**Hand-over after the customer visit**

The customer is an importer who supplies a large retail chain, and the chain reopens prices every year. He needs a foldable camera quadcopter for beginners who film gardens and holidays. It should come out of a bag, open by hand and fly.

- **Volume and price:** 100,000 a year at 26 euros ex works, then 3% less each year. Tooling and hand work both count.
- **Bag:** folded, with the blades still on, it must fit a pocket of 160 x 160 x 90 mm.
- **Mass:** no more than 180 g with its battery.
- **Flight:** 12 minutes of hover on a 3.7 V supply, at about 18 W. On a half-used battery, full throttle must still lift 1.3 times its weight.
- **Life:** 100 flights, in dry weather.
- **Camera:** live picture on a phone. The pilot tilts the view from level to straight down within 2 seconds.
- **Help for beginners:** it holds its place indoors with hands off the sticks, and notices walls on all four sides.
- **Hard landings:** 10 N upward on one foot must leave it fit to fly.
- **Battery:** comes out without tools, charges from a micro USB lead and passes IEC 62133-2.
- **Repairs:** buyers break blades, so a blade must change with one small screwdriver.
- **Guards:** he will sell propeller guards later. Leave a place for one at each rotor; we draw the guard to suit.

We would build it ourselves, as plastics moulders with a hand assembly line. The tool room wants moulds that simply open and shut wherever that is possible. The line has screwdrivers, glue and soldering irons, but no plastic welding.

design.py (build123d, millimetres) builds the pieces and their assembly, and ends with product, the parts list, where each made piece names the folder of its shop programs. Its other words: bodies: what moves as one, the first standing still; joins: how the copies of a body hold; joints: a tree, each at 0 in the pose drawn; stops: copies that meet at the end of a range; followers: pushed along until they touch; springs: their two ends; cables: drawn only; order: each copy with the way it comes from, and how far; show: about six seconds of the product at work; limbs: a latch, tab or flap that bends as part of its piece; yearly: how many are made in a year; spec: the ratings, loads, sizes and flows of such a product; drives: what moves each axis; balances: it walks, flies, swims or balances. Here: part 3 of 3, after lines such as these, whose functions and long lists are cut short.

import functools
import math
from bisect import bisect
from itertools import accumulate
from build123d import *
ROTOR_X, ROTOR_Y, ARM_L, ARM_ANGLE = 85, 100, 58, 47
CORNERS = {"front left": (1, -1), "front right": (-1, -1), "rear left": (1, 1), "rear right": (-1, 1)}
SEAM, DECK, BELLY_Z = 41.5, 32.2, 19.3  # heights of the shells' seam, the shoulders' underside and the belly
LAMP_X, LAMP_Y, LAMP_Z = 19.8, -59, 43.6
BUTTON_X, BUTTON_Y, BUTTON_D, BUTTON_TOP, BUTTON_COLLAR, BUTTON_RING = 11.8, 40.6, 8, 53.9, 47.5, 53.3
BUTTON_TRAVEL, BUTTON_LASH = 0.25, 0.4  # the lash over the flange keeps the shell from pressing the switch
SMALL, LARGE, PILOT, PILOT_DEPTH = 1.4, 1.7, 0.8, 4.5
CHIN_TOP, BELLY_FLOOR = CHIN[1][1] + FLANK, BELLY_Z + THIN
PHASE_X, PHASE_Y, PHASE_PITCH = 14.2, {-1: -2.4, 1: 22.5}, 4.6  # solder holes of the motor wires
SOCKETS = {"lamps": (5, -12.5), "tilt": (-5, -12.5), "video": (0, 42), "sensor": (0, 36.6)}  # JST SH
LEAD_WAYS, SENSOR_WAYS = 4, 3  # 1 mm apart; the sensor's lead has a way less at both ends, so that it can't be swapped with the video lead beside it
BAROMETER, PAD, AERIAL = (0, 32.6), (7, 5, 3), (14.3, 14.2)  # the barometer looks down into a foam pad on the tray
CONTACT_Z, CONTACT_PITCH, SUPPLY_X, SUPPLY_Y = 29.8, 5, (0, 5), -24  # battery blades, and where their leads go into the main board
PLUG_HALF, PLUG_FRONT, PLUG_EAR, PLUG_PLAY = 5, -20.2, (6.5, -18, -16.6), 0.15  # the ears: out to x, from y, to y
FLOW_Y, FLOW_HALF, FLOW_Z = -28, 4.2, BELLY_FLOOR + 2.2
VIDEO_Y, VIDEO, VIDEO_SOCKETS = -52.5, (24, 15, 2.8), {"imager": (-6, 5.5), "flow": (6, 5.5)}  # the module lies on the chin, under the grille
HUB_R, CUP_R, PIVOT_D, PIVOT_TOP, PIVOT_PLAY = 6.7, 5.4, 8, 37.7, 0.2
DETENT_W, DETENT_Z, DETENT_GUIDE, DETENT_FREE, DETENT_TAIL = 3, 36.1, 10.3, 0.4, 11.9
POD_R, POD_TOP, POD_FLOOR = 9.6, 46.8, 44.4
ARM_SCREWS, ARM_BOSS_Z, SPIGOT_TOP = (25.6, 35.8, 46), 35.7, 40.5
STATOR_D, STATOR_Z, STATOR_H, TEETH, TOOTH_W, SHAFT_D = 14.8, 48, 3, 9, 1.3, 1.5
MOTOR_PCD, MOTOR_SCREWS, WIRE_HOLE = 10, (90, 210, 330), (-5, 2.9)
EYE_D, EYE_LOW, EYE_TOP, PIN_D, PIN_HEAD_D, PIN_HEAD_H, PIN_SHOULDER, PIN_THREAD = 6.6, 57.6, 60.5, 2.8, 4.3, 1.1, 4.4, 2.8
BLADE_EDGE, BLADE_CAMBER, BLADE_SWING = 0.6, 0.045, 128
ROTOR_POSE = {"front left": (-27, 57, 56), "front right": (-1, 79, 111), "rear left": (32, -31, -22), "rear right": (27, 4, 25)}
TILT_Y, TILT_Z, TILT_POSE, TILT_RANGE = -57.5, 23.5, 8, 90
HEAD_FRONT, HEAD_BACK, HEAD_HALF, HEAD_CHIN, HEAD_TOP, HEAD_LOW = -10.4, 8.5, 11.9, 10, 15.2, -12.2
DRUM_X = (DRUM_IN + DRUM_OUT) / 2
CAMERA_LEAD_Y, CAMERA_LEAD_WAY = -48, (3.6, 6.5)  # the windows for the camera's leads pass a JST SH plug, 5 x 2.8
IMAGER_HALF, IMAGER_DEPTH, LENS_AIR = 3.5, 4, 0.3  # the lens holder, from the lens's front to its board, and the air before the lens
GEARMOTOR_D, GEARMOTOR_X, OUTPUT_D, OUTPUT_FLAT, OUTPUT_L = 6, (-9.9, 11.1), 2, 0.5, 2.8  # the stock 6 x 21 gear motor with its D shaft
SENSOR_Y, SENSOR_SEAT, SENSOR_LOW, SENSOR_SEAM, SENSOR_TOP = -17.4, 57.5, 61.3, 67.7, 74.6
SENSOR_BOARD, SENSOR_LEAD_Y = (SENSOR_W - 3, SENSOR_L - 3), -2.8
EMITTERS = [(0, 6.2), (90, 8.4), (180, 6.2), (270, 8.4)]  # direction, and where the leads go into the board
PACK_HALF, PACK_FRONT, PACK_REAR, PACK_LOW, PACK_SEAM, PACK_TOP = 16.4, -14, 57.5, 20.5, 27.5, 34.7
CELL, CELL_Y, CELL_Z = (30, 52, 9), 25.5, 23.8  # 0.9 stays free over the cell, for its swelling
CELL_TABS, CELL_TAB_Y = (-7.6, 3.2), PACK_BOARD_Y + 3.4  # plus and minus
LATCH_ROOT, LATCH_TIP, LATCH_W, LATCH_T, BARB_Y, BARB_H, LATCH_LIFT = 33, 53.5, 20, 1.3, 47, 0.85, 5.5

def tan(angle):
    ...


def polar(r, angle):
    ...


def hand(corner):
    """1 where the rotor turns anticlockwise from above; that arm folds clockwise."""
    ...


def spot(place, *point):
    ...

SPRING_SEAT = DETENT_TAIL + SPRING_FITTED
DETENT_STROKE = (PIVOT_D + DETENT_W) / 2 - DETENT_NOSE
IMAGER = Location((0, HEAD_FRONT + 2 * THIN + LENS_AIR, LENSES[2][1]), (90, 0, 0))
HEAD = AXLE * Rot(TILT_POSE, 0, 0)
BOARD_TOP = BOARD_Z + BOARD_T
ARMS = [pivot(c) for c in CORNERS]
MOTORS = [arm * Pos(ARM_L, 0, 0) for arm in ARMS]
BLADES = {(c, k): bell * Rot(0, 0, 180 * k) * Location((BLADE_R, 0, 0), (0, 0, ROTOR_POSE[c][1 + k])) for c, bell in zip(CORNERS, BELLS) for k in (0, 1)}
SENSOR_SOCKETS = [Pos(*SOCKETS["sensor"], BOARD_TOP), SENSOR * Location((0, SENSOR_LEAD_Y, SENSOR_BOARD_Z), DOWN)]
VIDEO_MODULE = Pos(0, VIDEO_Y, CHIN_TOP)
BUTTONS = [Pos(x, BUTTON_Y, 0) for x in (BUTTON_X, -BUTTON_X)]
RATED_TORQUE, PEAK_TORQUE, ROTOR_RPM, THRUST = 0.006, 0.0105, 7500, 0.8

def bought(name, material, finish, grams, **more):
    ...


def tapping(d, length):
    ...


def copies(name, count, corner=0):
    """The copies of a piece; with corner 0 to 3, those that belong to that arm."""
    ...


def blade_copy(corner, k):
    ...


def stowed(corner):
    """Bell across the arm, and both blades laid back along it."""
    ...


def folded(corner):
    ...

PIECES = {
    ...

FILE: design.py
    "Cell": bought("lithium polymer cell 903052, 3.7 V 1100 mAh 25 C", "lithium polymer", "aluminium", 27),
    "Barometer": bought("barometric pressure sensor BMP280, 3 V", "steel", "steel", 0.02),
    "Damper": bought("silicone grommet for a 3.2 mm hole", "silicone", "grey rubber", 0.04), "Eyelet": bought("brass eyelet 2 x 3, rim 4", "brass", "brass", 0.05),
    "Shell screw": tapping(LARGE, 6), "Hinge screw": tapping(LARGE, 6), "Board screw": tapping(SMALL, 6), "Sensor screw": tapping(SMALL, 7), "Motor screw": {"bought": "ISO7045 M1.6x3"},
    **{f"{place} screw": tapping(SMALL, 5) for place in ("Belly", "Tray", "Arm", "Bracket", "Drum")},
}

HEAD_COPIES = ["Camera front-1", "Camera back-1", "Camera window-1", "Imager-1", "Tilt motor-1"]
BODIES = {"frame": ["Lower shell-1"], "camera": HEAD_COPIES, "battery": ["Battery base-1", "Battery lid-1", "Cell-1", "Battery board-1", "Battery socket-1"]}
JOINTS = [{"name": "camera tilt", "type": "hinge", "on": "frame", "moves": "camera", "at": [0, TILT_Y, TILT_Z], "axis": [1, 0, 0], "range": [-TILT_POSE, TILT_RANGE - TILT_POSE]},
          {"name": "battery", "type": "slide", "on": "frame", "moves": "battery", "at": [0, CELL_Y, PACK_SEAM], "axis": [0, 1, 0], "range": [0, 78], "comes_out": True,
           "after": {"latch": LATCH_LIFT}, "holds_by": ["latch", "Lower shell-1"]}]
STOPS = [{"joint": "battery", "at": 0, "between": ["Battery base-1", "Lower shell-1"]},
         {"joint": "camera tilt", "at": -TILT_POSE, "between": ["Camera back-1", "Drum cap-1"]}, {"joint": "camera tilt", "at": TILT_RANGE - TILT_POSE, "between": ["Camera back-1", "Camera bracket-1"]}]
FOLLOWERS, SPRINGS = [], []
DRIVES = [{"joint": "camera tilt", "by": ["Tilt motor shaft-1", "Tilt motor-1"], "rated": 0.01, "peak": 0.02, "speed": 60}]
for n, name in enumerate(("power button", "light button"), 1):
    BODIES[name] = [f"Button-{n}", f"Switch plunger-{n}"]  # the button only stands on the plunger, which stays in its switch when the button lifts
    JOINTS.append({"name": name, "type": "slide", "on": "frame", "moves": name, "at": spot(BUTTONS[n - 1], 0, 0, BUTTON_COLLAR), "axis": [0, 0, -1], "range": [-BUTTON_LASH, BUTTON_TRAVEL],
                   "holds_by": [f"Switch plunger-{n}", f"Switch-{n}"]})
    STOPS += [{"joint": name, "at": -BUTTON_LASH, "between": [f"Button-{n}", "Upper shell-1"]}, {"joint": name, "at": BUTTON_TRAVEL, "between": [f"Switch plunger-{n}", f"Switch-{n}"]}]
for i, c in enumerate(CORNERS):
    n, upright = i + 1, {"type": "hinge", "axis": [0, 0, 1]}
    BODIES[f"{c} arm"] = [*(f"{name}-{n}" for name in ("Arm", "Arm cover", "Detent spring", "Motor base", "Motor stator", "Motor winding")), *copies("Motor bearing", 2, i), *copies("Motor screw", 3, i), *copies("Arm screw", 3, i)]
    BODIES[f"{c} detent"] = [f"Detent-{n}"]
    BODIES[f"{c} rotor"] = [f"Motor bell-{n}", f"Motor ring-{n}", f"Motor magnets-{n}", *copies("Blade screw", 2, i)]
    JOINTS += [{"name": f"{c} fold", "on": "frame", "moves": f"{c} arm", "at": spot(ARMS[i], 0, 0, PIVOT_TOP), **upright, "range": sorted([0, folded(c)]), "after": stowed(c),
                "holds_by": [f"Detent-{n}", "Lower shell-1"]},
               {"name": f"{c} detent", "type": "slide", "on": f"{c} arm", "moves": f"{c} detent", "at": spot(ARMS[i], DETENT_GUIDE, 0, DETENT_Z), "axis": spot(Rot(ARMS[i].orientation), 1, 0, 0),
                "range": [-DETENT_FREE, DETENT_STROKE + 0.1]},
               {"name": f"{c} rotor", "on": f"{c} arm", "moves": f"{c} rotor", "at": spot(MOTORS[i], 0, 0, STATOR_Z), **upright}]
    STOPS += [{"joint": f"{c} fold", "at": at, "between": [f"Arm-{n}", "Lower shell-1"]} for at in (0, folded(c))]
    FOLLOWERS.append({"joint": f"{c} detent", "between": [f"Detent-{n}", "Lower shell-1"], "toward": -1})
    SPRINGS.append({"copy": f"Detent spring-{n}", "from": [f"{c} arm", spot(ARMS[i], SPRING_SEAT, 0, DETENT_Z)], "to": [f"{c} detent", spot(ARMS[i], DETENT_TAIL, 0, DETENT_Z)]})
    DRIVES.append({"joint": f"{c} rotor", "by": [f"Motor stator-{n}", f"Motor magnets-{n}"], "rated": RATED_TORQUE, "peak": PEAK_TORQUE, "speed": ROTOR_RPM * 6})
    for k in (0, 1):
        name, swing, other = f"{c} blade {k + 1}", ROTOR_POSE[c][1 + k], {f"{c} blade {2 - k}": -ROTOR_POSE[c][2 - k]}
        BODIES[name] = [blade_copy(c, k)]
        JOINTS.append({"name": name, "on": f"{c} rotor", "moves": name, "at": spot(BLADES[c, k], 0, 0, EYE_LOW), **upright, "range": [-BLADE_SWING - swing, BLADE_SWING - swing],
                       "after": other, "holds_by": "load"})  # spinning flings it straight

JOINS = [["Camera front-1", "Camera back-1", "glue"], ["Camera window-1", "Camera front-1", "glue"], ["Imager-1", "Camera window-1", "glue"], ["Tilt motor-1", "Camera back-1", "glue"],
         ["Clutch hub-1", "Tilt motor shaft-1", "press"], ["Clutch ring-1", "Clutch hub-1", "press"], ["Flow camera-1", "Belly cover-1", "glue"], ["Sensor dome-1", "Sensor lid-1", "glue"], ["Battery lid-1", "Battery base-1", "glue"],
         ["Video module-1", "Lower shell-1", "glue"], ["Barometer pad-1", "Tray-1", "glue"], ["Cell-1", "Battery base-1", "glue"],  # these three stick by double-sided tape
         ["Sensor base-1", "Upper shell-1", "snap"], ["Battery socket-1", "Battery board-1", "solder"],
         *([lamp, "Visor-1", "glue"] for lamp in copies("Lamp", 2)), *([trim, "Upper shell-1", "glue"] for trim in ("Ribbed trim-1", *copies("Side trim", 4))),
         *([part, "Main board-1", "solder"] for part in ("Barometer-1", *copies("Switch", 2), *copies("Lead socket", 3), "Sensor socket-1")),
         *([part, "Sensor board-1", "solder"] for part in ("Receiver-1", "Sensor socket-2", *copies("Emitter", 4))),
         *([f"Emitter sleeve-{n}", f"Emitter-{n}", "press"] for n in range(1, 5)),  # shrunk on by heat
         *([f"Sensor plug-{n}", f"Sensor socket-{n}", "press"] for n in (1, 2)),
         *([f"Lead plug-{n}", f"Lead socket-{n}" if n < 4 else "Video module-1", "press"] for n in range(1, 6))]  # each plug holds by its contacts and its friction lock, and pulls out by hand
# The motor screws have a dry nylon patch and no liquid locker, which would craze the ABS; at 0.025 N m their heads press it with 14 MPa.
# The blade screws, in nylon and aluminium, go in with a medium thread locker, which is left out of the joins


def put(names, way=None, travel=30):
    return {"put": names if isinstance(names, list) else [names], **({"from": list(way), "travel": travel} if way else {})}


ABOVE, BELOW, AHEAD, BEHIND = (0, 0, 1), (0, 0, -1), (0, -1, 0), (0, 1, 0)
LENS_WAY = spot(Rot(TILT_POSE, 0, 0), *AHEAD)
ORDER = [
    *({"group": f"{c} detent", "steps": [put(f"Detent-{i + 1}"), put(f"Detent spring-{i + 1}", spot(Rot(ARMS[i].orientation), 1, 0, 0))]} for i, c in enumerate(CORNERS)),
    *({"group": f"{c} arm", "steps": [
        put(f"Arm-{i + 1}"), put([*(f"Motor {part}-{i + 1}" for part in ("base", "stator", "winding", "bell", "ring", "magnets")), *copies("Motor bearing", 2, i)], ABOVE),
        put(copies("Motor screw", 3, i), BELOW), put(f"@{c} detent", BELOW), put(f"Arm cover-{i + 1}", BELOW), put(copies("Arm screw", 3, i), BELOW)]} for i, c in enumerate(CORNERS)),
    {"group": "belly", "steps": [put("Belly cover-1"), put("Flow camera-1", ABOVE)]},
    {"group": "face", "steps": [put("Camera front-1"), *(put(name, [-v for v in LENS_WAY]) for name in ("Camera window-1", "Imager-1"))]},
    {"group": "tilt drive", "steps": [put(["Tilt motor-1", "Tilt motor shaft-1"]), put("Clutch hub-1", (1, 0, 0)), put("Clutch ring-1", (1, 0, 0))]},
    {"group": "head", "steps": [put("Camera back-1"), put("@tilt drive", LENS_WAY), put("@face", LENS_WAY)]},
    {"group": "camera", "steps": [put("Camera bracket-1"), put("@head", AHEAD, 40), put(copies("Drum cap", 2), AHEAD), put(copies("Drum screw", 2), AHEAD)]},
    {"group": "main board", "steps": [put("Main board-1"), put([*copies("Switch", 2), *copies("Switch plunger", 2)], ABOVE), put([*copies("Lead socket", 3), "Sensor socket-1"], ABOVE), put("Barometer-1", BELOW),
                                      put(copies("Damper", 4), ABOVE), put(copies("Eyelet", 4), ABOVE)]},
    {"group": "visor", "steps": [put("Visor-1"), put(copies("Lamp", 2), BEHIND)]},
    {"group": "top", "steps": [put("Upper shell-1"), put(["Ribbed trim-1", *copies("Side trim", 4)], ABOVE), put(copies("Button", 2), BELOW)]},
    {"group": "sensor board", "steps": [put("Sensor board-1"), put("Sensor socket-2", BELOW), put([*copies("Emitter", 4), "Receiver-1"], ABOVE),
                                        *(put(f"Emitter sleeve-{n}", (*polar(1, way), 0)) for n, (way, _) in enumerate(EMITTERS, 1))]},
    {"group": "sensor lid", "steps": [put("Sensor lid-1"), put("Sensor dome-1", ABOVE)]},
    {"group": "sensor", "steps": [put("Sensor base-1"), put("@sensor board", ABOVE), put("@sensor lid", ABOVE), put(copies("Sensor screw", 2), BELOW), put("Sensor plug-2", BELOW)]},
    {"group": "battery board", "steps": [put("Battery board-1"), put("Battery socket-1", ABOVE)]},
    {"group": "battery", "steps": [put("Battery base-1"), put("Cell-1", ABOVE), put("@battery board", ABOVE), put("Battery lid-1", ABOVE)]},
    put("Lower shell-1"), put("@camera", BELOW, 40), put(copies("Bracket screw", 2), BELOW), put("@belly", BELOW), put(copies("Belly screw", 4), BELOW),
    *(put(f"@{c} arm", ABOVE, 50) for c in CORNERS), put(copies("Hinge retainer", 4), ABOVE),
    put("Battery plug-1", ABOVE), put("Tray-1", ABOVE), put(copies("Tray screw", 4), ABOVE), put(["Barometer pad-1", "Video module-1"], ABOVE), put("@main board", ABOVE), put(copies("Board screw", 4), ABOVE),
    put([*copies("Lead plug", 5), "Sensor plug-1"], ABOVE),
    put("@visor", ABOVE), put("@top", ABOVE), put([*copies("Hinge screw", 4), *copies("Shell screw", 4)], BELOW), put("@sensor", ABOVE), put("@battery", BEHIND, 90),
    put([*copies("Blade A", 4), *copies("Blade B", 4)], ABOVE), put(copies("Blade screw", 8), ABOVE),
]


def spun(turns):
    return {f"{c} rotor": stowed(c)[f"{c} rotor"] + hand(c) * 360 * turns for c in CORNERS}


SHOW = [{"move": {**spun(1), **{f"{c} blade {k + 1}": -ROTOR_POSE[c][1 + k] for c in CORNERS for k in (0, 1)}}, "seconds": 1, "light": True},
        {"move": {**spun(4), "camera tilt": TILT_RANGE - TILT_POSE}, "seconds": 1.5, "steady": True},
        {"move": {**spun(7), "camera tilt": -TILT_POSE}, "seconds": 1.5, "steady": True},
        {"move": {name: to for c in CORNERS for name, to in stowed(c).items() if "blade" in name}, "seconds": 0.6},
        {"move": {f"{c} fold": folded(c) for c, (_, sy) in CORNERS.items() if sy > 0}, "seconds": 0.9},
        {"move": {f"{c} fold": folded(c) for c, (_, sy) in CORNERS.items() if sy < 0}, "seconds": 0.9}]


def lead(d, colour, *runs):
    """A wire along straight runs, (body, corner, corner, ...) for each body, with round bends. Between two bodies it hangs free."""
    bodies, points = zip(*((body, Vector(at)) for body, *corners in runs for at in corners))
    ways = [b - a for a, b in zip(points, points[1:])]
    through = [(bodies[0], points[0], ways[0])]
    for k, (a, b) in enumerate(zip(ways, ways[1:]), 1):
        reach = max(3.7 * d * tan(a.get_angle(b) / 2), min(2, 0.4 * a.length, 0.4 * b.length))
        through += [(bodies[k], points[k] + way.normalized() * s * reach, way) for s, way in ((-1, a), (1, b)) if bodies[k + s] == bodies[k]]
    through.append((bodies[-1], points[-1], ways[-1]))
    return {"d": d, "finish": f"{colour} plastic", "through": [[body, [round(v, 2) for v in at], [round(v, 3) for v in way.normalized()]] for body, at, way in through]}


def plugged(socket, way, height=0, ways=LEAD_WAYS):
    """The last corners of a wire that drops into one way of a plug, counted from 1."""
    x, y = SOCKETS[socket][0] + way - (ways + 1) / 2, SOCKETS[socket][1]
    return [(x, y - 13, PLUG_TOP + 2.1 + height), (x, y, PLUG_TOP + 2.1 + height), (x, y, PLUG_TOP)]


def phase_wire(i, corner, k):
    """From the winding down into the arm, round the post in the hub's cup and along the shoulder, to its hole in the main board. Folding unwinds it."""
    (side, end), off, fold = CORNERS[corner], 0.9 * k, -hand(corner)
    u, v, lane = ARM_L + WIRE_HOLE[0] + off, WIRE_HOLE[1], side * off
    in_arm = [(u, v, STATOR_Z - 0.9), (u, v, 38.3 - off), (ARM_SCREWS[1], v, 38.3 - off), (SPRING_SEAT + 3.2, 4.1 + lane, 39.6), (SPRING_SEAT - 2.7, 4.1 + lane, 39.6), (DETENT_GUIDE + 1.3, lane, 39.6)]
    layer = -fold * lane
    in_shoulder = [(CUP_R - 1, lane, 39.6), (2.4, fold * 4, 40.7 - layer), (-2.2, fold * (4.3 - layer / 2), 42.4 - layer / 2), (-14, lane + fold * 2, SEAM + 1.2), (-39 if end < 0 else -30, lane, SEAM + 1.5)]
    x, y = side * PHASE_X, PHASE_Y[end] + k * PHASE_PITCH
    beside = [(x + side * (4 + off), y + end * 4.5, BOARD_TOP + 3.4)] if end < 0 or k < 1 else []
    return lead(0.8, ("black", "red", "white")[k], (f"{corner} arm", *(spot(ARMS[i], *p) for p in in_arm)),
                ("frame", *(spot(ARMS[i], *p) for p in in_shoulder), *beside, (x, y, BOARD_TOP + 3.4), (x, y, BOARD_TOP)))


def camera_lead(d, colour, start, onward):
    """Laid into the right trunnion and its drum, and up between the webs into the nose."""
    _, y, z = start[-1]
    x = -DRUM_X - y
    return lead(d, colour, ("camera", *(spot(HEAD, *p) for p in start)), ("frame", (x, TILT_Y - y, TILT_Z + z), (x, TILT_Y + 5, TILT_Z + z), (x, CAMERA_LEAD_Y - z, TILT_Z + z), (x, CAMERA_LEAD_Y - z, 37 + z), *onward))


def to_video(socket, way):
    """The last corners of a camera's wire, which comes from behind and drops into way 1 to 4 of its plug."""
    x, y, z = spot(VIDEO_MODULE, VIDEO_SOCKETS[socket][0] + way - 2.5, VIDEO_SOCKETS[socket][1], VIDEO[2] + PLUG_TOP - BOARD_TOP)
    return [(x, y + 7, z + 2.1), (x, y, z + 2.1), (x, y, z)]


PLUG_TOP, IMAGER_BACK, MOTOR_TAIL = BOARD_TOP + 5.8, IMAGER.position.Y + IMAGER_DEPTH + 0.7, GEARMOTOR_X[0]
COLOURS = ("red", "black", "white", "yellow")

# Rails. BATT: the cell, 3.7 V, through a 15 A fuse, its protection switch (which opens at 15 A at the least), the blade plug and two 20 AWG leads.
# VBAT: BATT behind the main switch, two P-MOSFETs that the power key works through an on/off chip, without the processor; 5 A in hover, 11.5 A at full throttle.
# +3V0: regulator behind a third, small MOSFET of that switch, 0.25 A; it carries 0.06 A. VIDEO_V: VBAT switched on the main board, 0.3 A. The video module makes 3.3 V, 0.13 A, for the two cameras. Charging: 5 V, 0.44 A on the battery's own USB socket.
# Rotor motors, 3 A peak each: a three-phase bridge of MOSFETs (12 A above, 5 A below, all fully on at 3 V), whose gates are pulled off, with its own commutator on VBAT; three 28 AWG wires each, which also carry the back-EMF that stands for an encoder.
# Tilt motor, 35 mA running and 0.1 A at most: H-bridge on VBAT; two wires through the right trunnion to the tilt plug. The pilot steers it by the live video, and its clutch slips at the stops.
# Lamps, 15 mA each: one MOSFET on VBAT; four wires to the lamps plug. Obstacle sensor: +3V0, ground and data, on a lead with a three-way plug at each end.
# Imager and flow camera: four wires and a plug each to the video module, which has four wires to the video plug.
# Inertial sensor, barometer, radio and both keys are on the main board. The processor reads VBAT through a divider: it warns at 3.4 V, then lands and switches off. The power key cuts all drives; the rotors have no brakes.
CABLES = [
    *(phase_wire(i, c, k) for i, c in enumerate(CORNERS) for k in (-1, 0, 1)),
    *(lead(1.7, colour, ("frame", (x, PLUG_FRONT, CONTACT_Z + 1), (x, SUPPLY_Y - 12.8, CONTACT_Z + 1), (hole, SUPPLY_Y - 12.8, BOARD_TOP + 6.4), (hole, SUPPLY_Y, BOARD_TOP + 6.4), (hole, SUPPLY_Y, BOARD_TOP)))
      for colour, x, hole in zip(COLOURS, (-CONTACT_PITCH / 2, CONTACT_PITCH / 2), SUPPLY_X)),  # slack loops, so that the board floats
    *(lead(0.5, COLOURS[way in (2, 3)], ("frame", (x, LAMP_Y + 5, LAMP_Z), (x, LAMP_Y + 10, LAMP_Z), (x * 0.8, -36, PLUG_TOP + 3.1), *plugged("lamps", way, 1)))
      for way, x in enumerate((-LAMP_X - 1.25, 1.25 - LAMP_X, LAMP_X - 1.25, LAMP_X + 1.25), 1)),
    *(camera_lead(0.45, colour, [(MOTOR_TAIL, 0.4, z), (-HEAD_HALF, 0.4, z)], plugged("tilt", way)) for colour, z, way in (("red", 0.5, 1), ("black", -0.5, 4))),
    *(camera_lead(0.4, COLOURS[way - 1], [(-4.2, IMAGER_BACK - 0.2, z), (MOTOR_TAIL - 0.8, IMAGER_BACK - 0.1, z), (MOTOR_TAIL - 0.8, -0.4, z), (-HEAD_HALF - 1.4, -0.4, z)], [(way - 15, -37, 45), *to_video("imager", way)])
      for way, z in enumerate((0.75, 0.25, -0.25, -0.75), 1)),
    *(lead(0.4, COLOURS[way - 1], ("frame", (3, FLOW_Y - 2 + way / 2, FLOW_Z + 2.2), (3, FLOW_Y - 2 + way / 2, 27.5), (12 + way / 2, FLOW_Y - 2 + way / 2, 27.5), (12 + way / 2, -33, 45), *to_video("flow", way))) for way in (1, 2, 3, 4)),
    *(lead(0.5, COLOURS[way - 1], ("frame", *((6.5 + way, y, z) for y, z in ((VIDEO_Y + VIDEO[1] / 2, CHIN_TOP + 1.4), (-38, CHIN_TOP + 1.4), (-24, PLUG_TOP + 4), (0, PLUG_TOP + 2.9))), *plugged("video", way, 0.8))) for way in (1, 2, 3, 4)),
    *(lead(0.5, COLOURS[way - 1], ("frame", spot(SENSOR_SOCKETS[1], way - 2, 0, PLUG_TOP - BOARD_TOP), (way - 2, SENSOR_Y + SENSOR_LEAD_Y, PLUG_TOP + 4), (way - 2, -10, PLUG_TOP + 4), (way - 14.5, 0, PLUG_TOP + 2.6),
                                   (way - 14.5, 10, PLUG_TOP + 2.1), *plugged("sensor", way, ways=SENSOR_WAYS))) for way in (1, 2, 3)),  # with slack to plug the sensor in outside
    *({**lead(0.9, "grey", ("battery", (x, CELL_Y - CELL[1] / 2, PACK_SEAM + 3.6), (x, CELL_TAB_Y, PACK_SEAM + 3.6), (x, CELL_TAB_Y, PACK_SEAM))), "finish": "copper"} for x in CELL_TABS),  # the cell's bare leads
    lead(0.5, "white", ("frame", (*AERIAL, BOARD_TOP), (*AERIAL, BOARD_TOP + 8), (AERIAL[0], AERIAL[1] - 24, BOARD_TOP + 8))),  # the radio's quarter-wave aerial
]

product = {
    "name": "Folding camera quadcopter", "yearly": 100000, "balances": True,
    "pieces": PIECES, "bodies": BODIES, "joins": JOINS, "joints": JOINTS, "stops": STOPS, "followers": FOLLOWERS, "springs": SPRINGS, "drives": DRIVES, "cables": CABLES, "order": ORDER, "show": SHOW,
    # The latch bends all along, not at its root: it catches by 0.85, lets go at 4 N on the pad, and at its stop the barb has risen 1.08
    "limbs": [{"name": "latch", "of": "Battery base-1", "box": [[-LATCH_W / 2 - 0.5, LATCH_ROOT, PACK_LOW - 2], [LATCH_W / 2 + 0.5, LATCH_TIP + 0.5, PACK_LOW + LATCH_T + 0.1]],
               "at": [0, LATCH_ROOT, PACK_LOW + LATCH_T / 2], "axis": [1, 0, 0], "range": [0, LATCH_LIFT]}],
    "spec": {"grams": 142, "volts": 3.7, "watts": 18, "run_hours": 0.2,
             "loads": [{"on": f"Motor base-{n}", "newtons": THRUST, "way": [0, 0, 1], "at": spot(MOTORS[n - 1], 0, 0, POD_TOP)} for n in range(1, 5)]},
}
